We need our own belt-driven triplex plunger pump for pressure washers, vehicle wash bays and misting systems. Our customers build those machines and are tired of waiting for imported pumps. Plan on 8,000 a year. It should deliver at least 14 L/min of water at 950 rpm and 150 bar from a 5.5 kW motor, and the relief valve can let the pressure run a tenth higher. Water comes in at up to 60 °C, either from the mains at up to 4 bar or from a tank up to 2 m below. Expect an hour or two of work a day in wet, dirty places.

It has to fit what customers already have. Supply hoses are 1/2-14 NPT and pressure lines 3/8-18 NPT, and either may arrive from the left or the right. The pulley has a 20 mm bore and a 6 mm key, goes on either side, and pulls the shaft with about 1 kN. Nobody should be able to catch a sleeve on the unused side. The pump bolts to a flat base and must slide at least 50 mm to tension the belt. The bay is 400 mm front to back, belt travel included, 290 mm along the shaft and 230 mm high. Keep it under 12 kg so that one person can fit it. If it needs oil, the owner must be able to check and change it with the pump in place.

Works cost should stay under €160. We have our own turning, milling, grinding and assembly. Around us there are sand and die foundries, forges, press shops, moulders, spring makers, fabricators, heat treaters and platers, and we buy standard parts from the usual catalogues.

**Design reasoning**

**What the water asks of the drive**

The relief valve allows 165 bar, so I design for 172 bar. At 950 rpm, 14 L/min is 14.7 cm³ a turn before leakage.

1. **Plungers of 20 mm, stroke 18 mm.** Three sweep 17.0 cm³ a turn, or 16.1 L/min, so the pump may lose 13%. Each plunger takes 17.2 MPa × 314 mm² = 5.4 kN. A 22 mm plunger would shorten the stroke to 15 mm but raise the load to 6.5 kN on every pin. An 18 mm one needs a 22 mm stroke and a longer guide.

2. **A crankshaft across the plungers.** A swashplate is the compact alternative. With plungers 34 mm apart, its pitch circle is 39 mm and its tilt 25°, which puts 2.5 kN sideways on each plunger. It also gives only one convenient shaft end. The crank gives two, and returns the plungers without springs.

3. **Two main bearings.** Two more 17 mm bearings between the throws would take the width from 259 to 293 mm, past the bay. Instead, the 36 mm crankpins sit side by side with 7 mm webs. From the plungers, bending at the middle pin is about 240 N m, or 52 MPa. The shaft is forged 42CrMo4, hardened and ground. It passes in through a 62 mm bearing bore, so the crankcase stays in one piece.

**Keeping the side thrust off the seals**

4. **A guide that reaches past the crosshead pin.** The 52 mm connecting rod swings 10°, so side thrust is 5.4 × tan 10° = 0.95 kN. A closed tube must stop short of the swinging rod, which would leave the pin 13.5 to 31.5 mm outside it. I continue each 22 mm guide rearward as an upper and a lower way, and fork the connecting rod to straddle them. The pin then stays 5 to 23 mm inside. Mean pressure on the guide is about 1.5 MPa.

5. **Die-cast rods without bushes.** This serves the cost aim. The big end carries 5.4 kN over 36 × 25 mm, or 6 MPa. The small end carries 31 MPa on two 7.3 mm cheeks, which is high, so both ends have oil holes.

6. **A ceramic sleeve on a brass plunger rod.** Alumina resists wear but not tension. The rod's shoulder pushes it, and a central stainless stud clamps it and pulls it back.

**Two seals and a dry gap**

7. **Main seal, then low-pressure seal.** What passes the main seal returns to the inlet through a bleed hole, so the second seal sees only supply pressure. Leakage past that falls through a slot in the crankcase, and a slinger keeps drops from the oil seal.

8. **The seal case rests on the crankcase.** Pressure on the 20 to 28 mm ring pushes it back with 5.2 kN, taken by about 150 mm² of ledge at 35 MPa.

**A head that can be forged and drilled**

9. **Forged brass.** A block around this head measures 133 × 60 × 112 mm and weighs 7.5 kg. At some €7 a kilo that is a third of the budget before cutting. A forging starts near the final shape. Chamber walls are 7 mm around a 24 mm bore, with about 40 MPa hoop stress.

10. **Six identical valves.** One set of tools serves inlet and discharge. The bore is 11.5 mm and the lift 3 mm, so the opening under the disc (108 mm²) matches the bore (104 mm²). A light spring should open it at about 0.21 bar, an estimate to be tested. Seats and discs are hardened 420 stainless.

11. **Eight M8 × 70 screws.** Two chambers at pressure push the head off with 21 kN. The worst screw takes 4.2 kN, and 15 mm of thread grips the aluminium.

**Fitting the customer's machine**

12. **Ports and shaft ends on both sides.** Plugs close the unused ports. A drawn steel cone goes under two cover screws on whichever side has no pulley.

13. **An aluminium crankcase.** The walls alone hold about 0.33 L of metal. Iron would add at least 1.5 kg and use up the mass allowance.

14. **Separate steel rails.** Their 77 × 10 mm slots give 69 mm of belt adjustment on M8 bolts. Ribs between the feet take the tension of the two cross bolts.

**Making it, 8,000 a year**

- Crankcase, covers, connecting rods and caps: die-cast A380, machined at seats and joints. They need draft, even walls and cored bosses. Each rod and cap are bored as a pair.
- Head and valve plugs: hot-forged CW617N, machined, chrome plated. Passages are straight drillings. The taper ports are threaded on the lathe.
- Plunger rods and seal cases: turned C360, nickel plated.
- Crosshead pins and valve seats: turned, hardened, ground.
- Valve discs: stamped, hardened, ground.
- Plunger retainers: cold headed, threads rolled.
- Slingers, keyhole washers, rails and shaft protector: press work.
- Valve cages and seal retainers: moulded acetal. Filler cap and baffle: moulded PP.
- Valve springs: coiled 304 wire.
- Bought: alumina sleeves, 6305 C3 bearings, seals, O-rings, key, oil gauge, plugs and screws.

**Assembly, from the crank outward**

1. Press the rod oil seals into the crankcase.
2. Pin each connecting rod to its plunger rod and slide them in from the rear.
3. Push them forward, pass the crankshaft in from the side, then fit bearings, covers and shaft protector. The outer rings slide, with 0.4 mm end float.
4. Screw on each rod's own cap and close the rear.
5. Fit slingers, washers, sleeves, studs and seal retainers from the front.
6. Fill the head with valves, plugs, seals and seal cases, slide it over the plungers and tighten crosswise.
7. Add port plugs, filler cap, key and rails.

**Check against the brief**

- Flow: 16.1 L/min swept; delivery to be tested.
- Pressure: not shown. The 6 mm between seal bores carries 17.2 × 28/6 = 80 MPa before notches; work out fatigue, then proof-test at 172 bar.
- Motor: met by calculation, about 4.4 kW at 150 bar and 4.9 kW at 165, under 5.5 kW, taking 91% efficiency.
- Supply from 4 bar to 2 m lift, and 60 °C water: to be tested. Vapour, lift and valve leave 0.4 bar for hose and acceleration losses; work these out first.
- Ports: size and taper met, with a reservation. Thread crests stand 0.2 mm under full form, so joints rely on sealant. Bore the 1/2 ports 0.2 mm and the 3/8 ports 0.15 mm a side smaller before release, and gauge the first heads.
- Pulley, either side, unused end covered: met, 20 mm with a 6 mm key. Belt and plungers bend the 25 mm journals at 67 MPa, some 150 at the fillet against 400 in fatigue.
- Size: met, 292 × 259 × 187 mm with rails and protector; full belt travel makes it 361 mm front to back, within 400 × 290 × 230.
- Mass: estimated at 9 to 10.5 kg, under 12; to be weighed.
- Belt travel: met, 69 mm against 50.
- Oil: met; gauge and drain are on the rear cover, and the filler is on top, with room to lift its cap out (211 of 230 mm).
- Duty: to be tested. For the more heavily loaded bearing, with about 4.7 kN mean from the plungers, 1.4 kN from the belt and 22 kN capacity, life is (22/6.1)³ = 47 million turns, some 800 h at 172 bar. The buyer must say if 400 to 800 days will do; NJ 305 roller bearings fit the same space.
- Wet, dirty places: missed. The filler cap's breather opens upward and needs a hood.
- Cost: not costed; price it against €160 before tooling. Bushless rods, the forged head, common valves and moulded cages serve it.

Weak spots still open:

- The small ends run at 31 MPa on splash oil. Test for wear before release, and bush them if it shows.
- The plug O-rings have no back-up rings and rely on a close fit. Add them if tests show extrusion.
- The bleed holes need a long drill and a jig.
- The filler cap's thread is cut, an extra operation.
- The feet may see about 136 MPa at 15 kN rail-bolt tension, against 160 MPa yield. That is an estimate to be tested, and a quarter more tension would pass yield. Lower the tension or thicken the feet; bolt torque must be controlled.

design.py (build123d, millimetres) builds the pieces and their assembly, and ends with product, the parts list, where each made piece names the folder of its shop programs. Its other words: bodies: what moves as one, the first standing still; joins: how the copies of a body hold; joints: a tree, each at 0 in the pose drawn; stops: copies that meet at the end of a range; loops: pins that close a linkage; springs: their two ends; order: each copy with the way it comes from, and how far; show: about six seconds of the product at work; yearly: how many are made in a year; spec: the ratings, loads, sizes and flows of such a product; aside: pushed off its place meanwhile. Part 1 of 2:

FILE: design.py
"""Triplex plunger pump: 20 mm plungers, 18 mm stroke, 15 L/min at 950 rpm and 172 bar."""
from math import asin, cos, degrees, radians, sin, sqrt, tan

from build123d import *


# Layout: the crankshaft lies along x, the plungers point to -y
SHAFT_Z, PITCH = 109, 34
BORES = (-PITCH, 0, PITCH)
HEAD_SCREWS = [(k * PITCH / 2, z) for z in (18.75, -18.75) for k in (-3, -1, 1, 3)]
DRAFT, CORE_DRAFT, FORGE_DRAFT, STOCK, FORGE_STOCK = 1.5, 2.5, 3.5, 0.5, 1.5
LEAN, CORE_LEAN, FORGE_LEAN = (tan(radians(a)) for a in (DRAFT, CORE_DRAFT, FORGE_DRAFT))
CORD, GROOVE_W, GROOVE_H = 2, 2.7, 1.5  # O-ring cord and its groove
LEAD_ANGLE, LEAD_IN, SEAT_LEAD, OIL_SEAL_LEAD = 20, 0.6, 0.85, 0.35  # cones that ease the seals into their bores, a side; ISO 3601-2

# Threads: major diameter, pitch, tap drill
M6, M8, M8_FINE, M22, M27 = (6, 1, 5), (8, 1.25, 6.8), (8, 1, 7), (22, 1.5, 20.5), (27, 1.5, 25.5)
NPT_1_2, NPT_3_8, NPT_TAPER = (21.3, 1.814, 17.5), (17.1, 1.411, 14), 1 / 16  # 1/2-14 and 3/8-18 NPT at the port's face, ASME B1.20.1; bored to the taper
NPT_TURNS, NPT_RUN_OUT, NPT_HEIGHT, NPT_SPAN = 8, 2.5, 0.69, 2  # in pitches; crests 0.2 mm under the full form
G_1_4, G_3_4 = (13.16, 1.337, 11.8), (26.44, 1.814, 24.5)  # ISO 228

# Crankcase
REAR_Y, NOSE_Y, FRONT_Y, SIDE_X, INNER_Y, BELLY_Z, SUMP_Z, CASE_LEAN = 46, -108, -131, 76, -102, -30, -40, tan(radians(1))
# Outside: y, wall half width, z of shoulder and belly, skirt half width, z where the skirt begins, floor z
SHELL = [(REAR_Y - 1, 57, 31, -28, 48.7, -40, -51), (-38, 56.5, 29.5, -29.7, 48.7, -40.3, -50),
         (-72, 55.3, 29, -30, 49.2, -38, -49.5), (NOSE_Y - 1.5, 54.7, 26.5, -30, 50.8, -33, -49)]
SHOULDER_LEAN, SHOULDER_R, EAVE_R, RIDGE_R, LIP_R = 35, 18, 5, 20, 2.5
ROOF_Z, ROOF_R, ROOF_FALL = 55.4, 315, 2.7
NOSE = [(-45, 47.5, 58.5), (-112, 29.5, 30)]  # y, z at the sides, z at the crown
SKIRT_T, SKIRT_Y, HEM_Z, ARCH_Z, ARCH = 3.5, -106, -54.5, -51.7, (-1, -68)
REAR_FLANGE, REAR_FLANGE_Y = (57, 50, 55.2, -53.5, 8), 31  # half width, eave z, crown z, floor z, corner radius
# Inside: y, half width, shoulder z, roof half width, eave z, crown z, sump half width, floor z, corner radius
ROOM = [(REAR_Y + 2, 51.5, 30, 40, 46.5, 49.5, 43.5, -47, 5), (-59, 49.8, 29, 38.5, 43, 46, 42, -45.5, 4),
        (INNER_Y, 49, 23, 45.5, 28.5, 29.5, 41.4, -44.9, 3)]
FLANGE_W, FLANGE_H = 117, 52
SIDE_RIB = [(-36, 57.7, 4.5), (NOSE_Y - 2, 56.7, 7)]  # y, crest x, z where its top runs into the wall
BOSS_W, BOSS_CUT, BOSS_BLEND, COVER_HOLES = 74, 8, 5, 56.6
COVER_SCREWS = [(a * COVER_HOLES / 2, b * COVER_HOLES / 2) for a, b in ((1, 1), (-1, -1), (1, -1), (-1, 1))]
REAR_SCREWS = [(x, z) for z in (43, -46.5) for x in (-51, 51)]
FILLER_AT, FILLER_D, FILLER_SEAT = (-PITCH / 2, -73.5, 59), 31, (26.5, 2)
LEVEL_AT, LEVEL_HEAD = (-54, -90.5, -13), 13.5
GUIDE_D, GUIDE_Y, GUIDE_END, STEM_D, STEM_HOLE = 22, -38, -98.5, 18, 18.5  # the crosshead pin stays within the guide's length
FORK_Y, WAY_W, WAY_WEB = -74.5, 13, 6  # behind FORK_Y a guide is an upper and a lower way, which the rod's fork straddles
POCKET_D, POCKET_DEPTH, WEEP_W, ROD_SEAL = 29, 24, 8, (STEM_D, 28, 6)
FOOT_X, FOOT_Z, BOLT_Z, BOLT_SPAN, POST_X, POSTS = 48, -72, -64, 125, 39, (-95, 30)
BEARER_W, BEARER_SLOT = 20, 10  # twin ribs from foot to foot take each rail bolt's tension
RIM_X, SLOT_Z, NODE_Z, RIM_CORES, BOSS_CORES = 53.8, 20.4, 9.3, (36.5, -39.2), [(32.3, way * 17.3) for way in (1, -1)]  # cores that keep the walls even
TAPPED = {"head": 17.5, "cover": 13, "rear": 11.5, "level": 8, "filler": 26}  # thread depths

# Crank drive
THROW, CRANK_D, CRANK_W, SHOULDER_D, PLAY = 9, 36, 27, 33, 0.05
PHASES = (120, 240, 0)  # past the forward dead centre
CRANKS = [(-THROW * cos(radians(a)), -THROW * sin(radians(a))) for a in PHASES]
BEARING, SHAFT_SEAL, SHOULDER_X = (25, 62, 17), (25, 35, 7), 53  # 6305
JOURNAL_D, HOUSING_D, END_FLOAT = BEARING[0] + 0.012, BEARING[1] + 0.01, 0.4  # m5 and H7: the outer rings slide between the covers
SHAFT_D, SHAFT_END, STEP_X, STUB_D = 20, 127, 87, 28
CENTRE_HOLE, CENTRE_CONE = (2.5, 5.5), 4.6  # DIN 332 A2.5
KEY, KEYWAY, KEYWAY_DEPTH, KEY_X = (25, 6), (24.98, 5.97), 3.5, 109  # DIN 6885 A, keyway P9
ROD_L, ROD_W, RING_R, EYE_R, LUG_L, LUG_W, LUG_Y, ROD_SCREW_Y, CAP_HOLE = 52, 25, 23, 10, 15, 12, 31.5, 24, 6.4
FORK_W, FORK_AT, FORK_GAP, FORK_ROOT = 29, 28, 13.4, RING_R + 0.5
REGISTER_W, REGISTER_H, REGISTER_FIT = 57, 2.5, 0.06  # the cap's lips close over a step on the rod
BIG_OIL_HOLE, EYE_OIL_HOLE, CHEEK_Z = 4, 2.5, 10.4
PIN_D, PIN_L, PIN_FIT, TONGUE_W, TONGUE_L = 12, 28, 0.03, 13, 11
TAIL, GUIDE_L, STEM_END, SPIGOT_D, SPIGOT_L, STUD_DEPTH = 14, 34.5, 65, 10, 4.5, 19
SLINGER, KEYHOLE, WASHER_BORE, KEYHOLE_SLOT = (23, 0.5), (18, 2), SPIGOT_D + 0.2, 3
PLUNGER_D, PLUNGER_L, STUD_L, STUD_THREAD = 20, 50, 65, 24
STUD_AF, STUD_FLANGE, STUD_RIM, STUD_HEAD = 10, 13, 1.2, 4.7
PLUNGER_AT = STEM_END + SLINGER[1] + KEYHOLE[1]

# Covers and protector
COVER_T, HUB_D, HUB_H, LIP_T, COVER_GROOVE, SPIGOT_H = 5, 42, 8, 2, -3.3, SIDE_X - SHOULDER_X - BEARING[2] - END_FLOAT / 2  # hub and spigot
REAR_T, REAR_PAD, REAR_DISH, REAR_BOSS, GAUGE_Z, DRAIN_Z, DRAIN_SEAT = 4.5, 6.2, 2, 10, 0, -36, (18.5, GROOVE_H)
REAR_GROOVE = (2.2, 2.5)  # middle from the opening, width
GUARD_T, GUARD_H, GUARD_TIP, GUARD_BASE, GUARD_RIM, GUARD_EAR = 1, 51, 29, 47, 63, 47

# Head, from its joint face
SCREW_BOSS, SPOT_FACE, WEB_X, BARREL_TOP = 55, 15, 55, -16.5
BACK_Y, WEB_Y, DOME_Y, TOWER_Y, INLET_Y, BARREL_END = -10, -49, -44, -39, -15, -59.5
CHAMBER_R, TOP_Z, VALVE_Z, PORT_X, OUTLET_BOSS, INLET_BOSS, PARTING_Z = 19, 55, 36, 66.5, 28, 32, 10.5
PORTS, PORT_CHAMFER = [(INLET_Y, -VALVE_Z, NPT_1_2), (TOWER_Y, VALVE_Z, NPT_3_8)], 0.6  # y, z, thread
GALLERIES = [(INLET_Y, -VALVE_Z, 13), (TOWER_Y, VALVE_Z - 3.5, 7)]  # y, z, diameter
CHAMBER, THROAT, RISER, RISER_Y = (24, 42), (15, 47), (9, 31), TOWER_Y + 2.9  # diameter, depth
HP_SEAL, LP_SEAL, CASE_L, COLLAR_D, PILOT_L = (PLUNGER_D, 28, 6), (PLUNGER_D, 27, 7), 21, 33, 2
BLEED_Y, BLEED_D, BLEED_TILT, BLEED_L = -17, 2.5, 20, 20

# Valves, from the floor of their pocket
VALVE_D, VALVE_DEPTH, SEAT_BORE, SEAT_STEP, SEAT_RIM, SEAT_H, SEAT_BOSS = 22, 35, 11.5, 3.8, 5.5, 8.5, 17
PLUG_BORE, PLUG_BORE_AT, SEAT_BORE_AT = 24, 12.4, 27.5  # from the face; the seat's O-ring passes clear of the cross holes
DISC_D, DISC_SHEET, DISC_T, LIFT, CAGE_TOP, CAGE_WALL, BACKUP_T = 15, 1.5, 1.4, 3, 21, 1.8, 1.3
SPRING_D, SPRING_WIRE, SPRING_L = 9.4, 0.6, CAGE_TOP - CAGE_WALL - SEAT_H - DISC_T
PLUG_L, PLUG_THREAD, PLUG_TAPPED, PLUG_GROOVE, PLUG_RECESS = 19.5, 8.5, 10, 16.7, 14.5
PLUG_AF, PLUG_FLANGE, PLUG_RIM, PLUG_H, PLUG_NECK = 24, 32, 3, 11, (24.8, 1.6)

# Filler cap
CAP_AF, CAP_HEX, CAP_H, CAP_DOME, CAP_L, CAP_NECK = 31, 10, 19, 25, 11, (20, 2.5)  # shank and neck
BAFFLE_D, BAFFLE_T, BAFFLE_AT, SNOUT, SNOUT_SLIT = 17.5, 1.5, -8, (10.5, 7, 14), 1.5  # snout: root, tip, length

# Rails
RAIL_L, RAIL_H, RAIL_W, RAIL_T, RAIL_Y, RAIL_CORNER = 242, 54, 32, 3, -31, 16
BOLTS, BOLT_HOLE = (RAIL_Y - BOLT_SPAN / 2, RAIL_Y + BOLT_SPAN / 2), 8.5
RAIL_HOLES = [(0, 9), (-BOLT_SPAN / 2, 9), (BOLT_SPAN / 2, 9), (-101, 10), (101, 10)]  # place, diameter
RAIL_SLOT, FOOT_SLOT, FOOT_SLOT_X = (31.5, 22, 10), (68.5, 77, 10), 19  # place, length, width

FORWARD, BACKWARD, SIDES = Rot(90, 0, 0), Rot(-90, 0, 0), (Rot(0, -90, 0), Rot(0, 90, 0))
ON_BASE, CUT = (Align.CENTER, Align.CENTER, Align.MIN), Mode.SUBTRACT


def outline(*corners):
    """A polygon; a corner's third number is its radius."""
    with BuildSketch() as sketch:
        with BuildLine():
            Polyline(*[c[:2] for c in corners], close=True)
        make_face()
        for u, v, radius in (c for c in corners if len(c) == 3):
            fillet(sketch.vertices().sort_by_distance((u, v, 0))[0], radius)
    return sketch.sketch


def mirrored(corners):
    return [(-u, *rest) for u, *rest in corners[::-1]]


def spun(*corners):
    """An outline of (r, z) revolved about z."""
    with BuildPart() as part:
        with BuildSketch(Plane.XZ):
            add(outline(*corners))
        revolve(axis=Axis.Z)
    return part.part


def ring(bore, outside, width):
    return spun((bore / 2, 0), (outside / 2, 0), (outside / 2, width), (bore / 2, width))


def drilled(d, depth, point=140):
    """A hole from z = 0 downward, with its drill point."""
    return spun((0, 0), (d / 2, 0), (d / 2, -depth), (0, -depth - d / 2 / tan(radians(point / 2))))


def tapped(thread, depth, point=140):
    return drilled(thread[0], depth, 180) + drilled(thread[2], depth + 1.6 * thread[1], point)


def pipe_thread(thread, play=0):
    """A taper thread at its major diameter, from z = 0 downward."""
    d, length = thread[0] - play, NPT_TURNS * thread[1]
    return spun((0, 0), (d / 2, 0), ((d - length * NPT_TAPER) / 2, -length), (0, -length))


def pipe_bore(thread):
    """The outline of a port's countersink and taper bore."""
    d, pitch, _ = thread
    mouth, r = d / 2 + PORT_CHAMFER, d / 2 - NPT_HEIGHT * pitch
    return [(mouth, 0), *[(r - depth * NPT_TAPER / 2, -depth) for depth in (mouth - r, (NPT_TURNS + NPT_RUN_OUT) * pitch)]]


def seal_bore(d, depth, lead=LEAD_IN):
    return spun((0, 0), (d / 2 + lead, 0), (d / 2, -lead / tan(radians(LEAD_ANGLE))), (d / 2, -depth), (0, -depth))


def groove(r, root, middle):
    """An O-ring groove in an outline that runs toward -z."""
    return [(r, middle + GROOVE_W / 2), (root, middle + GROOVE_W / 2), (root, middle - GROOVE_W / 2), (r, middle - GROOVE_W / 2)]


def core_pin(d, depth, lean=CORE_LEAN):
    return spun((0, 2), (d / 2 + 2 * lean, 2), (d / 2 - depth * lean, -depth, 0.8), (0, -depth))


def core_blade(length, width, depth):
    with BuildPart() as part:
        with BuildSketch(Plane.XY.offset(-2)):
            SlotOverall(length, width)
        extrude(amount=depth + 2, taper=DRAFT)
    return Rot(180, 0, 0) * part.part


def hexagon(af, z0, z1, taper=0):
    """A hexagon head, its top corners turned off."""
    with BuildPart() as part:
        with BuildSketch(Plane.XY.offset(z0)):
            RegularPolygon(af / 2, 6, major_radius=False)
        extrude(amount=z1 - z0, taper=taper)
        r = 0.49 * af - (z1 - z0) * tan(radians(taper))
        add(spun((0, z0), (r + af / 5, z0), (r + af / 5, z1 - af / 10), (r, z1), (0, z1)), mode=Mode.INTERSECT)
    return part.part


def blended(radius, body, *others):
    """The others added to the body, filleted where they meet."""
    with BuildPart() as part:
        add(body)
        add(others)
        fillet(new_edges(body, *others, combined=part.part), radius)
    return part.part


def case_room():
    with BuildPart() as part:
        for y, half, shoulder, roof, eave, crown, sump, floor, radius in ROOM:
            side = [(roof, eave), (half, shoulder), (half, BELLY_Z), (sump, SUMP_Z), (sump - 0.4, floor)]
            with BuildSketch(Plane.XZ.offset(-y)) as section:
                with BuildLine():
                    Polyline(*side, *mirrored(side))
                    ThreePointArc((-roof, eave), (0, crown), (roof, eave))
                make_face()
                levels = section.vertices().group_by(Axis.Y)
                fillet(levels[0] + levels[-1], radius)
        loft(ruled=True)
    return part.part


def octagon(width, height, cut, radius):
    a, b = width / 2, height / 2
    side = [(a - cut, -b), (a, cut - b), (a, b - cut), (a - cut, b)]
    return outline(*[(way * u, way * v, radius) for way in (1, -1) for u, v in side])


def case_roof():
    return Pos(0, REAR_Y, ROOF_Z) * Rot(ROOF_FALL, 0, 0) * Pos(0, 10, -ROOF_R) * FORWARD * Solid.make_cylinder(ROOF_R, 200)


def case_trunk():
    """The walls blend into the shoulders under a crowned roof and a sloping nose; the skirt curves out toward the front."""
    top, wide = ROOF_Z + 5, 60
    with BuildPart() as part:
        for y, wall, shoulder, belly, skirt, waist, floor in SHELL:
            neck = wall - shoulder * CASE_LEAN
            side = [(neck - (top - shoulder) * tan(radians(SHOULDER_LEAN)), top), (neck, shoulder, SHOULDER_R), (wall, 0, 30), (wall + belly * CASE_LEAN, belly, 4),
                    (skirt, waist, 2), (skirt - 0.4, HEM_Z), (skirt - SKIRT_T, HEM_Z), (skirt - SKIRT_T - 0.4, floor)]
            with BuildSketch(Plane.XZ.offset(-y)):
                add(outline(*side, *mirrored(side)))
        loft()
        add(case_roof(), mode=Mode.INTERSECT)
        for y, eave, crown in NOSE:
            with BuildSketch(Plane.XZ.offset(-y)):
                with BuildLine():
                    Polyline((wide, eave), (wide, top), (-wide, top), (-wide, eave))
                    ThreePointArc((-wide, eave), (0, crown), (wide, eave))
                make_face()
        loft(mode=CUT)
        fillet(part.edges(Select.LAST).sort_by_distance((0, NOSE[0][0], top))[0], RIDGE_R)
        eaves = part.faces().sort_by(Axis.Z)[-1].edges().sort_by(Axis.X)
        fillet([eaves[0], eaves[-1]], EAVE_R)
        fillet(part.faces().sort_by(Axis.Y)[0].edges().sort_by(Axis.Z)[-1], LIP_R)
    return part.part


def parted(a, b, low, high, *radius):
    """An outline from a to b whose sides lean in from the die's parting."""
    return outline((b + low * CASE_LEAN, low), (b, 0, *radius), (b - high * CASE_LEAN, high), (a + high * CASE_LEAN, high), (a, 0, *radius), (a - low * CASE_LEAN, low))


def case_outside():
    """The crankcase as the die's halves and side slides form it; the die parts at z = 0."""
    w, h, boss, end = FLANGE_W / 2, FLANGE_H / 2, BOSS_W / 2, SIDE_X + 1.1
    with BuildPart() as bosses:
        with BuildSketch(Plane.YZ):
            side = [(boss - BOSS_CUT, -boss, 3), (boss - 0.2, BOSS_CUT - boss, 3), (boss + 0.3, 0, 150), (boss - 0.2, boss - BOSS_CUT, 3), (boss - BOSS_CUT, boss, 3)]
            add(outline(*side, *mirrored(side)))
        extrude(amount=end + 1, both=True)
    with BuildPart() as rear:
        with BuildSketch(Plane.XZ):
            add(parted(-w, w, REAR_FLANGE[3], ROOF_Z + 5, 80))
        extrude(amount=-REAR_Y - 3)
        add(case_roof(), mode=Mode.INTERSECT)
        split(bisect_by=Plane((0, REAR_FLANGE_Y, boss), z_dir=(0, 1, -LEAN)))
        fillet([e for e in rear.edges() if min(abs(e.center().X), abs(e.center().Z)) > boss], REAR_FLANGE[4])
        fillet(rear.faces().sort_by(Axis.Y)[0].edges(), 1.2)
        split(bisect_by=Plane((0, REAR_FLANGE_Y, REAR_FLANGE[3]), z_dir=(0, 1, 0.1)))
    with BuildPart() as front:
        with BuildSketch(Plane.XZ.offset(-NOSE_Y - 3)) as flange:
            add(parted(-w, w, -h, h))
            fillet([v for v in flange.vertices() if abs(v.Y) > 1], 7)
        extrude(amount=NOSE_Y - FRONT_Y + 5)
        with BuildSketch(Plane.YZ):
            add(parted(FRONT_Y - 5, NOSE_Y + 0.5, -boss, boss))
        extrude(amount=end, both=True, mode=Mode.INTERSECT)
    filler = Pos(FILLER_AT) * spun((0, STOCK), (FILLER_D / 2, STOCK), (FILLER_D / 2 + 28 * LEAN, -28), (0, -28))
    body = blended(2, blended(BOSS_BLEND, case_trunk(), bosses.part), filler)
    with BuildPart() as part:
        add([body, rear.part, front.part])
        for plane, a, b in ((Plane.XZ, -end, end), (Plane.YZ, FRONT_Y - 0.9, REAR_Y + 1.3)):
            with BuildSketch(plane):
                add(parted(a, b, FOOT_Z, -FOOT_Z))
            extrude(amount=2 * end, both=True, mode=Mode.INTERSECT)
        with BuildSketch(Plane.YZ):
            add(outline((SKIRT_Y + 0.5, -60), (SKIRT_Y - 0.5, -FLANGE_H / 2 - 0.5, 1), (FRONT_Y, -FLANGE_H / 2 - 0.5), (FRONT_Y, -60)))
        extrude(amount=end, both=True, mode=CUT)
        for y, crest, high in SIDE_RIB:  # ribs along the parting, which widen toward the flange
            with BuildSketch(Plane.XZ.offset(-y)):
                side = [(crest - 3, -4.5), (crest, 0, 1.5), (crest - 3, high)]
                add(outline(*side, *mirrored(side)))
        loft()
        with BuildPart():  # feet
            with BuildSketch(Plane.YZ.offset(FOOT_X)):
                add(outline((42, BELLY_Z), (41, FOOT_Z, 2), (-102.5, FOOT_Z), (-103.5, BELLY_Z)))
            extrude(amount=-6)
            split(bisect_by=Plane((FOOT_X - 3.5, 0, FOOT_Z), z_dir=(1, 0, CORE_LEAN)))
            mirror(about=Plane.YZ)
        with BuildSketch(Plane.YZ):
            add(outline((ARCH[0] + 13, FOOT_Z - 1), (ARCH[0], ARCH_Z, 3), (ARCH[1], ARCH_Z, 3), (ARCH[1] - 13, FOOT_Z - 1)))
        extrude(amount=end, both=True, mode=CUT)
        with BuildSketch(Plane.XY.offset(FOOT_Z + 0.5)), Locations([(x, y) for x in (-POST_X, POST_X) for y in POSTS]):
            SlotOverall(24, 14, rotation=90)
        extrude(amount=48, taper=-DRAFT)
        with BuildSketch(Plane.XY.offset(FOOT_Z + 0.5)), Locations([(0, y) for y in BOLTS]):
            RectangleRounded(2 * POST_X + 8, BEARER_W, 3)
        extrude(amount=26, taper=-DRAFT)
    return part.part

def case_cores():
    """What the slides and pins keep free, by the way that each is drawn."""
    with BuildPart() as guides:
        with BuildSketch() as tubes:
            with Locations([(x, 0) for x in BORES]):
                Circle(GUIDE_D / 2 + 4)
            Rectangle(2 * PITCH, 7)
            with Locations((-52, 0), (52, 0)):
                Rectangle(16, 13)
            fillet([v for v in tubes.vertices() if abs(v.X) < 50 and abs(v.Y) > 1], 1.5)
            offset(amount=0.6)
        extrude(amount=FORK_Y - INNER_Y + 1, taper=1)
        with BuildSketch() as ways:  # webs tie them to roof and floor
            with Locations([(x, 0) for x in BORES]):
                Rectangle(WAY_W, GUIDE_D + 11)
                Rectangle(WAY_WEB, 110)
            fillet(ways.vertices(), 1.5)
        extrude(amount=GUIDE_Y - INNER_Y + 1, taper=1)
    with BuildPart() as rear:
        add(case_room())
        add(Pos(0, INNER_Y - 1) * BACKWARD * guides.part, mode=CUT)
        with Locations([Pos(x, GUIDE_Y) * BACKWARD for x in BORES]):
            add(core_pin(GUIDE_D - STOCK, GUIDE_Y - GUIDE_END - STOCK, tan(radians(1))))
        with Locations([Pos(x, FORK_Y) * BACKWARD for x in BORES]):
            add(core_blade(GUIDE_D + 5, 7, FORK_Y - GUIDE_END + 0.2))  # oil grooves, which also vent the guide
        with Locations([Pos(x, REAR_Y, z) * BACKWARD for x, z in REAR_SCREWS + [(x, z) for x in (-RIM_X, RIM_X) for z in RIM_CORES]]):
            add(core_pin(4.2, TAPPED["rear"], LEAN))
        with Locations(Pos(0, INNER_Y) * BACKWARD), GridLocations(PITCH, 2 * NODE_Z, 2, 2):
            add(core_pin(5.5, 20.5, LEAN))
    with BuildPart() as front:
        with Locations([(x, 0) for x in BORES]):
            pocket, seal = POCKET_DEPTH - STOCK, POCKET_DEPTH + ROD_SEAL[2] - STOCK
            add(spun((0, 2), (POCKET_D / 2 - 0.2, 2), (ROD_SEAL[1] / 2 - 0.5, -seal),
                     (STEM_D / 2 - 0.4, -seal), (STEM_D / 2 - 0.7, -seal - 6), (0, -seal - 6)))
        with Locations([(x, z) for x in BORES for z in (-SLOT_Z, SLOT_Z)]):
            add(core_blade(19, 5, pocket - 0.5))
        with Locations([(x, -POCKET_D / 2) for x in BORES]):  # leakage weeps out through the lower slots
            add(core_blade(14, WEEP_W, pocket - 0.5), rotation=(0, 0, 90))
        with Locations((-RIM_X, 0), (RIM_X, 0)):
            add(core_blade(24, 5, 21), rotation=(0, 0, 90))
        with Locations(HEAD_SCREWS):
            add(core_pin(6.2, 27))
    with BuildPart() as side:
        add(core_pin(BEARING[1] - 0.6, 32, LEAN))
        with Locations(COVER_SCREWS):
            add(core_pin(6.2, 22, LEAN))
        with PolarLocations(0, 4), Locations(BOSS_CORES):
            add(core_blade(10.5, 5, 22), rotation=(0, 0, 90))
    with BuildPart() as below:
        with BuildSketch(Plane.XY.offset(FOOT_Z - 2)), Locations([(0, y) for y in BOLTS]):
            RectangleRounded(2 * FOOT_X - 11, BEARER_SLOT, 2)
        extrude(amount=24, taper=DRAFT)
    near, far = (turn * Pos(0, 0, SIDE_X) * side.part for turn in SIDES)
    return {"+Y": rear.part, "-Y": Pos(0, FRONT_Y) * FORWARD * front.part, "-X": near, "+X": far,
            "+Z": Pos(FILLER_AT) * core_pin(M22[2] - 0.6, 30, LEAN), "-Z": below.part}


def make_crankcase():
    with BuildPart() as part:
        add(case_outside())
        for core in case_cores().values():
            add(core, mode=CUT)
        with Locations((0, FRONT_Y, FILLER_AT[2])):
            Box(2 * SIDE_X, REAR_Y - FRONT_Y, 200, align=(Align.CENTER, Align.MIN, Align.MAX), mode=Mode.INTERSECT)
        with Locations([turn * Pos(0, 0, SIDE_X) for turn in SIDES]):
            add(seal_bore(HOUSING_D, SIDE_X / 2), mode=CUT)
        with Locations([(0, y, BOLT_Z) for y in BOLTS]):
            Cylinder(BOLT_HOLE / 2, 2 * SIDE_X, rotation=(0, 90, 0), mode=CUT)
        with Locations([turn * Pos(u, v, SIDE_X) for turn in SIDES for u, v in COVER_SCREWS]):
            add(tapped(M8, TAPPED["cover"]), mode=CUT)
        with Locations([Pos(x, REAR_Y, z) * BACKWARD for x, z in REAR_SCREWS]):
            add(tapped(M6, TAPPED["rear"]), mode=CUT)
        with Locations([Pos(x, FRONT_Y, z) * FORWARD for x, z in HEAD_SCREWS]):
            add(tapped(M8, TAPPED["head"]), mode=CUT)
        with Locations([Pos(x, GUIDE_Y) * BACKWARD for x in BORES]):
            add(drilled(GUIDE_D, GUIDE_Y - GUIDE_END, 180), mode=CUT)
        with Locations([Pos(x, FRONT_Y) * FORWARD for x in BORES]):
            for d, depth in ((COLLAR_D, PILOT_L), (POCKET_D, POCKET_DEPTH), (STEM_HOLE, 40)):
                add(drilled(d, depth, 180), mode=CUT)
            add(Pos(0, 0, -POCKET_DEPTH) * seal_bore(*ROD_SEAL[1:], OIL_SEAL_LEAD), mode=CUT)
        with Locations(FILLER_AT):
            add([tapped(M22, TAPPED["filler"]), drilled(*FILLER_SEAT, 180)], mode=CUT)
        with Locations(Pos(LEVEL_AT) * SIDES[0]):
            add(tapped(M8_FINE, TAPPED["level"]), mode=CUT)
            Cylinder(7, 5, align=ON_BASE, mode=CUT)
    return part.part


def cover_casting():
    hub, spigot, foot = HUB_D / 2, BEARING[1] / 2 + STOCK, -SPIGOT_H - STOCK
    seal, lip = SHAFT_SEAL[1] / 2 - STOCK, HUB_H - LIP_T - STOCK
    with BuildPart() as part:
        with BuildSketch(Plane.XY.offset(-STOCK)):
            add(octagon(BOSS_W, BOSS_W, BOSS_CUT, 2))
        extrude(amount=COVER_T + STOCK, taper=CORE_DRAFT)
        fillet(part.edges().group_by(Axis.Z)[-1], 0.8)
        add(spun((0, foot), (spigot - 0.2, foot), (spigot + 0.2, 1), (hub + 0.5, 1), (hub, HUB_H, 1), (0, HUB_H)))
        fillet(part.edges(Select.NEW), 0.6)
        add(spun((0, foot), (spigot - 4, foot), (spigot - 4.5, 1, 1), (hub + 0.5, 1, 1), (hub + 0.2, -1.5), (seal + 0.2, -1.5), (seal - 0.3, lip, 0.6), (14.2, lip), (14, HUB_H), (0, HUB_H)), mode=CUT)
        with Locations([(u, v, COVER_T) for u, v in COVER_SCREWS]):
            add(core_pin(9.4, COVER_T + 2, 0.07), mode=CUT)
    return part.part


def make_bearing_cover():
    spigot, root = (BEARING[1] - PLAY) / 2, BEARING[1] / 2 - GROOVE_H
    with BuildPart() as part:
        add(cover_casting())
        add(spun((60, 0), (spigot, 0), *groove(spigot, root, COVER_GROOVE), (spigot, 0.5 - SPIGOT_H), (spigot - 0.5, -SPIGOT_H), (0, -SPIGOT_H), (0, -10), (60, -10)), mode=CUT)
        with Locations((0, 0, HUB_H - LIP_T)):
            add(drilled(SHAFT_SEAL[1], 10, 180), mode=CUT)
    return part.part


def rear_opening(grow):
    """The crankcase's rear opening with its corners bridged, grown all round; the cover's y points down."""
    _, half, shoulder, roof, eave, crown, sump, floor, _ = ROOM[0]
    side = [(roof, -eave, 7), (half, -shoulder, 7), (half, -BELLY_Z, 7), (sump - 1, -floor, 7)]
    with BuildSketch() as sketch:
        add(outline((0, -crown - 1, 200), *side, *mirrored(side)))
        offset(amount=grow)
    return sketch.sketch


def rear_casting():
    half, eave, crown, floor, radius = REAR_FLANGE
    half, top = half + 0.6, REAR_BOSS + STOCK
    with BuildPart() as part:
        with BuildSketch(Plane.XY.offset(-STOCK)) as plate:
            with BuildLine():
                Polyline((half, -eave), (half, -floor), (-half, -floor), (-half, -eave))
                ThreePointArc((-half, -eave), (0, -crown), (half, -eave))
            make_face()
            fillet(plate.vertices(), radius)
        extrude(amount=REAR_T + STOCK, taper=CORE_DRAFT)
        fillet(part.edges().group_by(Axis.Z)[-1], 1)
        with BuildSketch(Plane.XY.offset(-STOCK)):
            add(rear_opening(-1))
        extrude(amount=REAR_DISH, taper=10, mode=CUT)
        fillet(part.edges(Select.LAST).group_by(Axis.Z)[-1], 0.8)
        for z, thread in ((GAUGE_Z, G_3_4), (DRAIN_Z, G_1_4)):
            r = thread[0] / 2 + 4.5
            with Locations((0, -z)):
                add(spun((0, 2), (r + 0.4, 2), (r, top), (0, top)))
                fillet(part.edges(Select.NEW), 1)
                add(Pos(0, 0, top) * core_pin(thread[2] - 0.6, top + 2), mode=CUT)
        with Locations([(x, -z, REAR_PAD) for x, z in REAR_SCREWS]):
            add(spun((0, -3), (5.9, -3), (5.7, 0), (0, 0)))
            add(core_pin(7.4, REAR_PAD + 2, 0.07), mode=CUT)
    return part.part


def make_rear_cover():
    middle, width = REAR_GROOVE
    with BuildPart() as part:
        add(rear_casting())
        Box(150, 150, REAR_BOSS, align=ON_BASE, mode=Mode.INTERSECT)
        with BuildSketch():
            add(rear_opening(middle + width / 2))
            add(rear_opening(middle - width / 2), mode=CUT)
        extrude(amount=GROOVE_H, mode=CUT)
        for z, thread in ((GAUGE_Z, G_3_4), (DRAIN_Z, G_1_4)):
            with Locations((0, -z)):
                Hole(thread[0] / 2)
        with Locations((0, -DRAIN_Z, REAR_BOSS)):
            add(drilled(*DRAIN_SEAT, 180), mode=CUT)
    return part.part


def make_rear_ring():
    path = rear_opening(REAR_GROOVE[0]).wire()
    with BuildPart() as part:
        with BuildSketch(Plane(path @ 0, z_dir=path % 0)):
            Circle(CORD / 2)
        sweep(path=path)
    return part.part


# The forging's circles as (x, y, z, r): collars and ends, then the throws
CRANK_ROUNDS = sorted([(way * x, 0, 0, d / 2) for way in (-1, 1) for x, d in ((SHOULDER_X + 1, SHOULDER_D), (SHOULDER_X + 5, STUB_D), (SHAFT_END + 4, STUB_D))]
                      + [(x + way * 11, y, z, CRANK_D / 2 + FORGE_STOCK) for x, (y, z) in zip(BORES, CRANKS) for way in (-1, 1)])


def forged_round(r, draft=12):
    """A circle with straight flanks toward the parting."""
    u, v, tip = r * cos(radians(draft)), r * sin(radians(draft)), r / cos(radians(draft))
    with BuildSketch() as sketch:
        with BuildLine():
            for way in (1, -1):
                Polyline((way * u, -way * v), (way * tip, 0), (way * u, way * v))
                ThreePointArc((way * u, way * v), (0, way * r), (-way * u, way * v))
        make_face()
    return sketch.sketch


def crank_forging():
    with BuildPart() as part:
        for x, y, z, r in CRANK_ROUNDS:
            with BuildSketch(Plane.YZ.offset(x)), Locations((y, z)):
                add(forged_round(r))
        loft(ruled=True)
    return part.part


def shaft_end(grind=0):
    r, journal = SHAFT_D / 2 + grind, JOURNAL_D / 2 + grind
    return [(r - 1, SHAFT_END), (r, SHAFT_END - 1), (r, STEP_X, 0.8), (journal - 0.7, STEP_X), (journal, STEP_X - 1.5), (journal, SHOULDER_X, 0.8)]


def make_crankshaft():
    with BuildPart() as part:
        add(crank_forging())
        with Locations(*SIDES):
            add(spun(*shaft_end(), (25, SHOULDER_X), (25, SHAFT_END + 9), (0, SHAFT_END + 9), (0, SHAFT_END - CENTRE_CONE), (CENTRE_CONE * tan(radians(30)), SHAFT_END)), mode=CUT)
            add(Pos(0, 0, SHAFT_END) * drilled(*CENTRE_HOLE), mode=CUT)
        with Locations([Pos(x - CRANK_W / 2, y, z) * SIDES[1] for x, (y, z) in zip(BORES, CRANKS)]):
            add(ring(CRANK_D - PLAY, 70, CRANK_W), mode=CUT)
        with BuildSketch(Plane.XZ.offset(SHAFT_D / 2 - KEYWAY_DEPTH)), Locations((-KEY_X, 0), (KEY_X, 0)):
            SlotOverall(*KEYWAY)
        extrude(amount=KEY[1], mode=CUT)
    return part.part


def big_end_outline(fork):
    with BuildSketch() as sketch:
        with Locations((-STOCK, 0)):
            Circle(RING_R + STOCK)
        if fork:
            add(outline((4, -20), (ROD_L + 2, 0.25 - EYE_R), (ROD_L + 2, EYE_R - 0.25), (4, 20)))
            with Locations((ROD_L, 0)):
                Circle(EYE_R)
    return sketch.sketch


def big_end_casting(fork):
    """Half a big end on x > 0, with the forked shank or with the cap's lips; the die opens along x."""
    def both_sides(*side):
        return outline(*[(x, -v) for x, v in side], *side[::-1])

    tip, half = ROD_L + EYE_R + 1, ROD_W / 2
    flank = [(RING_R, half + 0.4), (FORK_AT, FORK_W / 2), (tip, FORK_W / 2 - 0.6)] if fork else [(tip, half - tip * LEAN)]
    with BuildPart() as part:
        extrude(big_end_outline(fork), FORK_W, both=True)
        if fork:
            with BuildSketch(Plane.XZ):
                add(both_sides((0, FORK_GAP / 2 - 0.3 - tip * LEAN), (tip, FORK_GAP / 2 - 0.3)))
            extrude(amount=LUG_Y, both=True, mode=CUT)
            extrude(big_end_outline(False), FORK_W, both=True)
        with BuildSketch(Plane.XZ):
            add(both_sides((-STOCK, half), *flank))
        extrude(amount=LUG_Y, both=True, mode=Mode.INTERSECT)
        with BuildSketch(Plane.YZ.offset(-STOCK)) as lugs:
            RectangleRounded(2 * LUG_Y, LUG_W + 0.6, 3)
        extrude(amount=LUG_L + STOCK, taper=DRAFT)
        if not fork:
            with BuildSketch(Plane.YZ.offset(-STOCK)):
                add(lugs.sketch_local)
                Rectangle(REGISTER_W - 2 * STOCK, ROD_W, mode=CUT)
            extrude(amount=2 * STOCK - REGISTER_H)
        with BuildSketch():
            with Locations((-STOCK / 2, 0)):
                Circle(CRANK_D / 2 - STOCK)
            add(both_sides((-1, CRANK_D / 2 + 1), (4, CRANK_D / 2 - 1.2)))  # oil pockets relieve the bore at the split
        extrude(amount=FORK_W, both=True, mode=CUT)
        with Locations([Pos(-STOCK, y) * SIDES[0] for y in (-ROD_SCREW_Y, ROD_SCREW_Y)]):
            add(core_pin(4.5 if fork else 5.6, LUG_L + 3), mode=CUT)
    return part.part


def big_end(fork):
    """Rod and cap are bored as a pair."""
    with BuildPart() as part:
        add(big_end_casting(fork))
        Box(10, 2 * LUG_Y if fork else REGISTER_W, FORK_W, align=(Align.MAX, Align.CENTER, Align.CENTER), mode=CUT)
        Hole(CRANK_D / 2)
        with Locations([Pos(0, y) * SIDES[0] for y in (-ROD_SCREW_Y, ROD_SCREW_Y)]):
            Hole((M6[0] if fork else CAP_HOLE) / 2)
        with Locations(SIDES[0]):
            Hole(BIG_OIL_HOLE / 2)
    return part.part


def make_rod_cap():
    return big_end(False)


def make_connecting_rod():
    with BuildPart() as part:
        add(big_end(True))
        with BuildSketch(Plane.YZ):
            Rectangle(2 * LUG_Y, ROD_W)
            Rectangle(REGISTER_W - REGISTER_FIT, ROD_W, mode=CUT)
        extrude(amount=REGISTER_H, mode=CUT)
        with Locations((ROD_L, 0)):
            Box(2 * (ROD_L - FORK_ROOT), 60, FORK_GAP, mode=CUT)
            Hole((PIN_D + PIN_FIT) / 2)
        with Locations([Pos(ROD_L + EYE_R, 0, z) * SIDES[1] for z in (-CHEEK_Z, CHEEK_Z)]):
            add(drilled(EYE_OIL_HOLE, EYE_R / 2), mode=CUT)
    return part.part


def make_crosshead_pin():
    with BuildPart() as part:
        Cylinder(PIN_D / 2, PIN_L)
        chamfer(part.edges().filter_by(GeomType.CIRCLE), 0.5)
    return part.part


GUIDE_R, STEM_R, SPIGOT_R, ROD_TIP = (GUIDE_D - PLAY) / 2, (STEM_D - PLAY) / 2, (SPIGOT_D - PLAY) / 2, STEM_END + SPIGOT_L
PLUNGER_ROD = [(SPIGOT_R - 0.4, ROD_TIP), (SPIGOT_R, ROD_TIP - 0.4), (SPIGOT_R, STEM_END), (STEM_R - 0.5, STEM_END), (STEM_R, STEM_END - 1.2),
               (STEM_R, GUIDE_L), (GUIDE_R - 0.5, GUIDE_L), (GUIDE_R, GUIDE_L - 0.5), (GUIDE_R, -TAIL)]


def make_plunger_rod():
    """Crosshead and stem in one, from the pin's axis; its tongue sits in the connecting rod's fork and runs on the guide's ways."""
    with BuildPart() as part:
        add(spun((0, ROD_TIP), *PLUNGER_ROD, (0, -TAIL)))
        with Locations([Pos(0, 0, (TONGUE_L - TAIL) / 2) * turn * Pos(0, 0, TONGUE_W / 2) for turn in SIDES]):
            Box(TAIL + TONGUE_L, GUIDE_D, GUIDE_D, align=ON_BASE, mode=CUT)
        with Locations(SIDES[0]):
            Hole((PIN_D - PIN_FIT) / 2)
        with Locations((0, 0, ROD_TIP)):
            add(tapped(M6, STUD_DEPTH), mode=CUT)
    return part.part


def make_slinger():
    return ring(WASHER_BORE, *SLINGER)


def make_keyhole_washer():
    with BuildPart() as part:
        add(ring(WASHER_BORE, *KEYHOLE))
        with Locations((0, KEYHOLE[0] / 2)):
            Box(KEYHOLE_SLOT, KEYHOLE[0], 10, mode=CUT)
    return part.part


def make_plunger():
    r = PLUNGER_D / 2
    return spun((SPIGOT_D / 2, 0), (r - 0.5, 0), (r, 0.5), (r, PLUNGER_L - 1), (r - 0.5, PLUNGER_L), (4.9, PLUNGER_L),
                (4.9, PLUNGER_L - 1.2), (3.2, PLUNGER_L - 1.2), (3.2, 2.5), (SPIGOT_D / 2, 2.5))


def make_plunger_retainer():
    with BuildPart() as part:
        add(spun((0, -STUD_L), (M6[0] / 2, -STUD_L), (M6[0] / 2, 0), (STUD_FLANGE / 2, 0), (STUD_FLANGE / 2, STUD_RIM), (0, STUD_RIM)))
        add(hexagon(STUD_AF, STUD_RIM, STUD_HEAD))
    return part.part


def head_forging():
    """Outlet towers, plunger chambers and inlet barrels; the dies open along y."""
    def gallery(y, z, d):
        return Pos(0, y, z) * SIDES[1] * spun((0, -PORT_X - 2), (d / 2, -PORT_X - 2, 4), (d / 2, PORT_X + 2, 4), (0, PORT_X + 2))

    def screw_boss(parting, r):
        return spun((0, -FORGE_STOCK), (6.7, -FORGE_STOCK, 1.4), (r, -parting, 50), (7.3, SCREW_BOSS + FORGE_STOCK, 1.4), (0, SCREW_BOSS + FORGE_STOCK))

    def row(radius, body):
        return blended(radius, *[Pos(x, 0) * body for x in BORES])

    upper, lower, front, back = FORWARD * Rot(0, 0, -90), FORWARD * Rot(0, 0, 90), FORGE_STOCK - BARREL_END, BACK_Y + FORGE_STOCK
    towers = row(3, Pos(0, TOWER_Y) * Rot(0, 0, 90) * spun((0, 10), (CHAMBER_R, 10, 9), (CHAMBER_R, TOP_Z + 2), (0, TOP_Z + 2)))
    towers = blended(2.5, towers, gallery(TOWER_Y, VALVE_Z, OUTLET_BOSS))
    towers = blended(1.8, towers, *[Pos(x, 0, z) * upper * screw_boss(TOWER_Y, 9.2) for x, z in HEAD_SCREWS if z > 0])
    barrels = row(4, Pos(0, 0, -VALVE_Z) * upper * spun((0, 6), (20.2, 6, 7), (21, -INLET_Y, 10), (18.2, front), (0, front)))
    barrels = blended(2.5, barrels, gallery(INLET_Y, -VALVE_Z, INLET_BOSS))
    barrels = blended(1.5, barrels, *[Pos(x, 0, z) * lower * screw_boss(INLET_Y, 9.9) for x, z in HEAD_SCREWS if z < 0])
    with BuildPart() as web:
        with BuildSketch(), Locations((0, (TOWER_Y + INLET_Y) / 2)):
            side = [(WEB_X - 60 * FORGE_LEAN, -60), (WEB_X, 0, 30), (WEB_X - 60 * FORGE_LEAN, 60)]
            add(outline(*side, *mirrored(side)))
        extrude(amount=45, dir=(0, TOWER_Y - INLET_Y, 2 * PARTING_Z), both=True)
        with BuildSketch(Plane.YZ):
            add(outline((back, -24, 5), (back, 21, 5), (TOWER_Y, 23, 20), (WEB_Y, 22, 5), (WEB_Y, -24, 5)))
        extrude(amount=WEB_X + 5, both=True, mode=Mode.INTERSECT)
        fillet([e for e in web.edges(Select.NEW) if abs(e.center().X) > 1], 4)
    chambers = blended(2.5, web.part, *[Pos(x, DOME_Y) * lower * Solid.make_sphere(CHAMBER_R) for x in BORES])
    return blended(1.2, blended(1, chambers, towers), barrels)


VALVES = [Pos(x, BARREL_END, -VALVE_Z) * FORWARD for x in BORES] + [Pos(x, TOWER_Y, TOP_Z) for x in BORES]
PORT_FACES = [(Pos(0, y, z) * turn * Pos(0, 0, PORT_X), size) for y, z, size in PORTS for turn in SIDES]
BLEEDS = [Pos(x, BLEED_Y, 1 - HP_SEAL[1] / 2) * Rot(-BLEED_TILT, 0, 0) for x in BORES]  # return to the inlet what passes the main seal

def make_head():
    with BuildPart() as passages:
        with Locations([Pos(x, BACK_Y) * BACKWARD for x in BORES]):
            Cylinder(COLLAR_D / 2 + 0.25, -BACK_Y, align=ON_BASE)
            add([seal_bore(HP_SEAL[1], CASE_L + BACK_Y + HP_SEAL[2]), drilled(*CHAMBER)])
        with Locations(VALVES):
            add(tapped(M27, PLUG_TAPPED, 180) + drilled(*THROAT))
            add(Pos(0, 0, -PLUG_BORE_AT) * seal_bore(PLUG_BORE, SEAT_BORE_AT - PLUG_BORE_AT))
            add(Pos(0, 0, -SEAT_BORE_AT) * seal_bore(VALVE_D, VALVE_DEPTH - SEAT_BORE_AT, SEAT_LEAD))
        with Locations([(x, RISER_Y) for x in BORES]):
            add(drilled(*RISER))
        with Locations(BLEEDS):
            add(drilled(BLEED_D, BLEED_L))
        for place, thread in PORT_FACES:
            bore = pipe_bore(thread)
            with Locations(place):
                add(pipe_thread(thread) + spun((0, 0), *bore, (0, bore[-1][1])) + drilled(thread[2], STOCK - bore[-1][1]))
        for y, z, d in GALLERIES:
            with Locations(Pos(0, y, z) * SIDES[1]):
                Cylinder(d / 2, 2 * PORT_X)
        with Locations([Pos(x, -SCREW_BOSS, z) * FORWARD for x, z in HEAD_SCREWS]):
            Cylinder(SPOT_FACE / 2, 10, align=ON_BASE)
            add(drilled(BOLT_HOLE, SCREW_BOSS + 1))
    with BuildPart() as part:
        add(head_forging())
        with BuildSketch(Plane.YZ):
            add(outline((0, -60), (0, TOP_Z), (-70, TOP_Z), (-70, BARREL_TOP), (BARREL_END, BARREL_TOP), (BARREL_END, -60)))
        extrude(amount=PORT_X, both=True, mode=Mode.INTERSECT)
        add(passages.part, mode=CUT)
    return part.part


CASE_R, COLLAR_R, CASE_BORE, CASE_GROOVE, CASE_BLEED = (HP_SEAL[1] - PLAY) / 2, COLLAR_D / 2 - PLAY, PLUNGER_D / 2 + 0.15, 3.9 - BACK_Y, 0.7 - BLEED_Y
CASE_FRONT = [(CASE_R - 0.3, CASE_L), (CASE_R, CASE_L - 0.3), (CASE_R, -BACK_Y), (COLLAR_R, -BACK_Y)]
CASE_REAR = [(COLLAR_R - 0.2, -PILOT_L), (COLLAR_R, 0.2 - PILOT_L)]
CASE_RECESS = [(LP_SEAL[1] / 2 + 0.3, -PILOT_L), (LP_SEAL[1] / 2, 0.8 - PILOT_L), (LP_SEAL[1] / 2, LP_SEAL[2] - PILOT_L)]


def make_seal_case():
    """Backs the high-pressure seal and carries the low-pressure seal; the head holds its collar down in the crankcase's counterbore."""
    with BuildPart() as part:
        add(spun((CASE_BORE, CASE_L), *CASE_FRONT, *CASE_REAR[::-1], *CASE_RECESS, (CASE_BORE, CASE_RECESS[-1][1])))
        with Locations([(0, 0, z - GROOVE_W / 2) for z in (CASE_GROOVE, CASE_BLEED)]):
            add(ring(HP_SEAL[1] - 2 * GROOVE_H, COLLAR_D, GROOVE_W), mode=CUT)
        with Locations(Pos(0, 0, CASE_BLEED) * FORWARD):
            Hole(BLEED_D / 2)
    return part.part


RETAINER_L, RETAINER_R, RETAINER_WALL, RETAINER_LIP, RETAINER_BORE = POCKET_DEPTH - PILOT_L - 0.1, POCKET_D / 2 - 0.15, 1.8, 1.5, PLUNGER_D + 0.7
RETAINER_TAPER, GATE_FLAT, NOTCH_ANGLE = 0.3, RETAINER_R - 0.6, 45  # the flat keeps the gate's scar clear of the pocket


def retainer_outside():
    with BuildPart() as part:
        Cone(RETAINER_R, RETAINER_R - RETAINER_TAPER, RETAINER_L, align=ON_BASE)
        split(bisect_by=Plane((GATE_FLAT, 0, 0), z_dir=(-RETAINER_L, 0, -RETAINER_TAPER)))
    return part.part


def make_seal_retainer():
    """Its inward lip backs the whole heel of the low-pressure seal."""
    bore, wall, lip = RETAINER_BORE / 2, RETAINER_R - RETAINER_WALL, RETAINER_L - RETAINER_LIP
    with BuildPart() as part:
        add(retainer_outside())
        add(spun((0, 0), (wall, 0), (wall - RETAINER_TAPER, lip, 0.6), (bore, lip), (bore, RETAINER_L), (0, RETAINER_L)), mode=CUT)
        for angle in range(0, 180, NOTCH_ANGLE):  # drain notches
            with BuildSketch(Plane.XZ.rotated((0, 0, angle - NOTCH_ANGLE / 2))):
                add(outline((-3, -1), (3, -1), (2.5, 6, 2), (-2.5, 6, 2)))
            extrude(amount=POCKET_D, both=True, mode=CUT)
    return part.part


VALVE_R, VALVE_ROOT = VALVE_D / 2 - 0.1, VALVE_D / 2 - GROOVE_H


def make_valve_seat():
    r = SEAT_BOSS / 2
    return spun((SEAT_BORE / 2, SEAT_H), (r - 0.5, SEAT_H), (r, SEAT_H - 0.8), (r, SEAT_RIM + 1.6), (r - 0.5, SEAT_RIM + 1.6), (r - 0.5, SEAT_RIM),
                (VALVE_R, SEAT_RIM), (VALVE_R, SEAT_STEP), (VALVE_ROOT, SEAT_STEP), (VALVE_ROOT, 0.3), (VALVE_ROOT - 0.3, 0), (SEAT_BORE / 2, 0))


def disc_form(t):
    """The disc's underside (t = 0) or top (t = the sheet), as a solid on a plate; the dome centres the spring."""
    z = t + DISC_T - DISC_SHEET
    return spun((0, -5), (15, -5), (15, z), (3.7 + 0.2 * t, z, 3 - t), (1.3 + 0.2 * t, 1 + z, 1.5 + t), (0, 1 + z))


def make_valve_disc():
    with BuildPart() as part:
        add(disc_form(DISC_SHEET))
        add(disc_form(0), mode=CUT)
        Cylinder(DISC_D / 2, 5, align=ON_BASE, mode=Mode.INTERSECT)  # rim trimmed, sealing face ground flat
    return part.part


def make_valve_spring():
    return ring(SPRING_D - 2 * SPRING_WIRE, SPRING_D, SPRING_L)


CAGE_R, STOP_Z = 10.5, SEAT_H + DISC_T + LIFT
CAGE_INSIDE = [(SEAT_BOSS / 2 + 0.2, SEAT_RIM), (SEAT_BOSS / 2 + 0.1, SEAT_H + 0.2), (DISC_D / 2 + 0.3, SEAT_H + 0.2), (DISC_D / 2 + 0.2, STOP_Z),
               (SPRING_D / 2 + 0.5, STOP_Z), (SPRING_D / 2 + 0.3, CAGE_TOP - CAGE_WALL), (0, CAGE_TOP - CAGE_WALL)]


def cage_windows():
    with BuildPart() as part:
        for z, grow in ((SEAT_RIM + 1.5, 0), (CAGE_TOP + 1, 0.3)):
            with BuildSketch(Plane.XY.offset(z)):
                add(outline((4 - grow, -1.7 - grow), (12, -6 - grow), (12, 6 + grow), (4 - grow, 1.7 + grow)))
        loft()
    return [place * part.part for place in PolarLocations(0, 4)]


def make_valve_cage():
    """Guides and stops the disc, seats the spring, and snaps onto the seat by four barbs."""
    r = SEAT_BOSS / 2
    with BuildPart() as part:
        add(spun(*CAGE_INSIDE, (0, CAGE_TOP), (6.8, CAGE_TOP, 1), (7, STOP_Z + 2, 0.5), (9.7, STOP_Z + 1.5, 1), (CAGE_R, SEAT_RIM)))
        add(cage_windows(), mode=CUT)
        with BuildPart(mode=Mode.PRIVATE) as barb:
            with BuildSketch(Plane.XZ.rotated((0, 0, -12))):
                add(outline((r + 0.5, SEAT_RIM), (r + 0.1, SEAT_RIM), (r - 0.35, SEAT_RIM + 0.9), (r - 0.35, SEAT_RIM + 1.5), (r + 0.5, SEAT_RIM + 1.5)))
            revolve(axis=Axis.Z, revolution_arc=24)
        with PolarLocations(0, 4):
            add(barb.part)
    return part.part


def plug_head():
    with BuildPart() as part:
        add(spun((0, 0), (PLUG_FLANGE / 2, 0), (PLUG_FLANGE / 2, PLUG_RIM - 1), (PLUG_FLANGE / 2 - 1.5, PLUG_RIM), (0, PLUG_RIM)))
        add(hexagon(PLUG_AF, PLUG_RIM, PLUG_H, FORGE_DRAFT))
        add(spun((0, PLUG_H), (7.7, PLUG_H), (7, PLUG_H - 6, 5.5), (0, PLUG_H - 6)), mode=CUT)
    return part.part


NOSE_R, NOSE_ROOT = (PLUG_BORE - PLAY) / 2, PLUG_BORE - 2 * GROOVE_H
PLUG_SHANK = [(NOSE_R - 0.4, -PLUG_L), (NOSE_R, 0.4 - PLUG_L), (NOSE_R, -PLUG_THREAD), (M27[0] / 2, 1 - PLUG_THREAD), (M27[0] / 2, 0)]


def make_valve_plug():
    with BuildPart() as part:
        add([plug_head(), spun((0, -PLUG_L), *PLUG_SHANK, (0, 0))])
        add(Pos(0, 0, -PLUG_NECK[1]) * ring(PLUG_NECK[0], PLUG_FLANGE, PLUG_NECK[1]), mode=CUT)
        add(Pos(0, 0, -PLUG_GROOVE - GROOVE_W / 2) * ring(NOSE_ROOT, PLUG_FLANGE, GROOVE_W), mode=CUT)
        with Locations((0, 0, CAGE_TOP - VALVE_DEPTH)):
            add(drilled(PLUG_RECESS, PLUG_L, 180), mode=CUT)
    return part.part


def cap_moulding():
    r, seat = CAP_DOME / 2, BAFFLE_D / 2
    with BuildPart() as part:
        add(hexagon(CAP_AF, 0, CAP_HEX, 1))
        add(spun((0, -CAP_L), (M22[0] / 2 + 0.1, -CAP_L), (M22[0] / 2 + 0.3, 1), (r + 0.1, 1), (r - 0.2, CAP_H, 8), (0, CAP_H)))
        add(spun((0, -CAP_L), (seat + 0.2, -CAP_L), (seat + 0.1, BAFFLE_AT), (seat - 0.5, BAFFLE_AT), (seat - 0.8, CAP_H - 3, 5), (0, CAP_H - 3)), mode=CUT)
        add(spun((12.4, 0), (14.2, 0), (14, CAP_HEX - 3), (12.6, CAP_HEX - 3)), mode=CUT)
        add(spun((0, CAP_H), (2, CAP_H), (0.8, CAP_H - 1), (0.7, CAP_H - 4), (0, CAP_H - 4)), mode=CUT)  # breather
    return part.part


def make_filler_cap():
    r, neck = M22[0] / 2, CAP_NECK[0] / 2
    with BuildPart() as part:
        add(cap_moulding())
        add(spun((neck, 0), (neck, -CAP_NECK[1]), (r, -CAP_NECK[1]), (r, 1 - CAP_L), (r - 1, -CAP_L), (r + 1, -CAP_L), (r + 1, 0)), mode=CUT)
    return part.part


BAFFLE_OUTSIDE = [(BAFFLE_D / 2, 0), (BAFFLE_D / 2, -BAFFLE_T), (SNOUT[0] / 2, -BAFFLE_T, 0.8), (SNOUT[1] / 2, -BAFFLE_T - SNOUT[2], 1), (0, -BAFFLE_T - SNOUT[2])]


def make_filler_baffle():
    """Keeps splashed oil from the cap's breather; air passes, and oil drains back, through two slits."""
    root, tip, length = SNOUT
    with BuildPart() as part:
        add(spun(*BAFFLE_OUTSIDE, (0, -length), (tip / 2 - BAFFLE_T + 0.2, -length), (root / 2 - BAFFLE_T + 0.2, 0)))
        for z, reach, width in ((-length, root + 1.6, SNOUT_SLIT), (0, root + 2.2, SNOUT_SLIT + 0.6)):
            with BuildSketch(Plane.XY.offset(z)):
                Rectangle(reach, width)
        loft(mode=CUT)
    return part.part


def guard_form(t):
    """The cone's inside (t = 0) or outside (t = the sheet), as a solid on a plate."""
    base, tip = GUARD_BASE / 2 - GUARD_T + 0.85 * t, GUARD_TIP / 2 - GUARD_T + 0.85 * t
    top = GUARD_H - GUARD_T + t
    return spun((0, -10), (70, -10), (70, t), (29.5 + 0.2 * t, t, 4 - t), (base - 0.1 * t, 2.5 + 0.8 * t, 4 - t), (tip, top, 2.5 + t), (0, top))


def guard_outline():
    with BuildSketch() as sketch:
        with BuildLine():
            for way in (-1, 1):
                ThreePointArc((-GUARD_EAR, way * 7), (0, way * GUARD_RIM / 2), (GUARD_EAR, way * 7))
                Line((way * GUARD_EAR, -7), (way * GUARD_EAR, 7))
        make_face()
        fillet(sketch.vertices(), 2)
        with Locations((-GUARD_EAR, 0), (GUARD_EAR, 0)):
            SlotCenterToCenter(2 * GUARD_EAR - COVER_HOLES * sqrt(2), 8.6, mode=CUT)
    return sketch.sketch


def make_shaft_protector():
    with BuildPart() as part:
        add(guard_form(GUARD_T))
        add(guard_form(0), mode=CUT)
        with BuildSketch(Plane.XY.offset(-1)):
            add(guard_outline())
        extrude(amount=GUARD_H + 2, mode=Mode.INTERSECT)
    return part.part
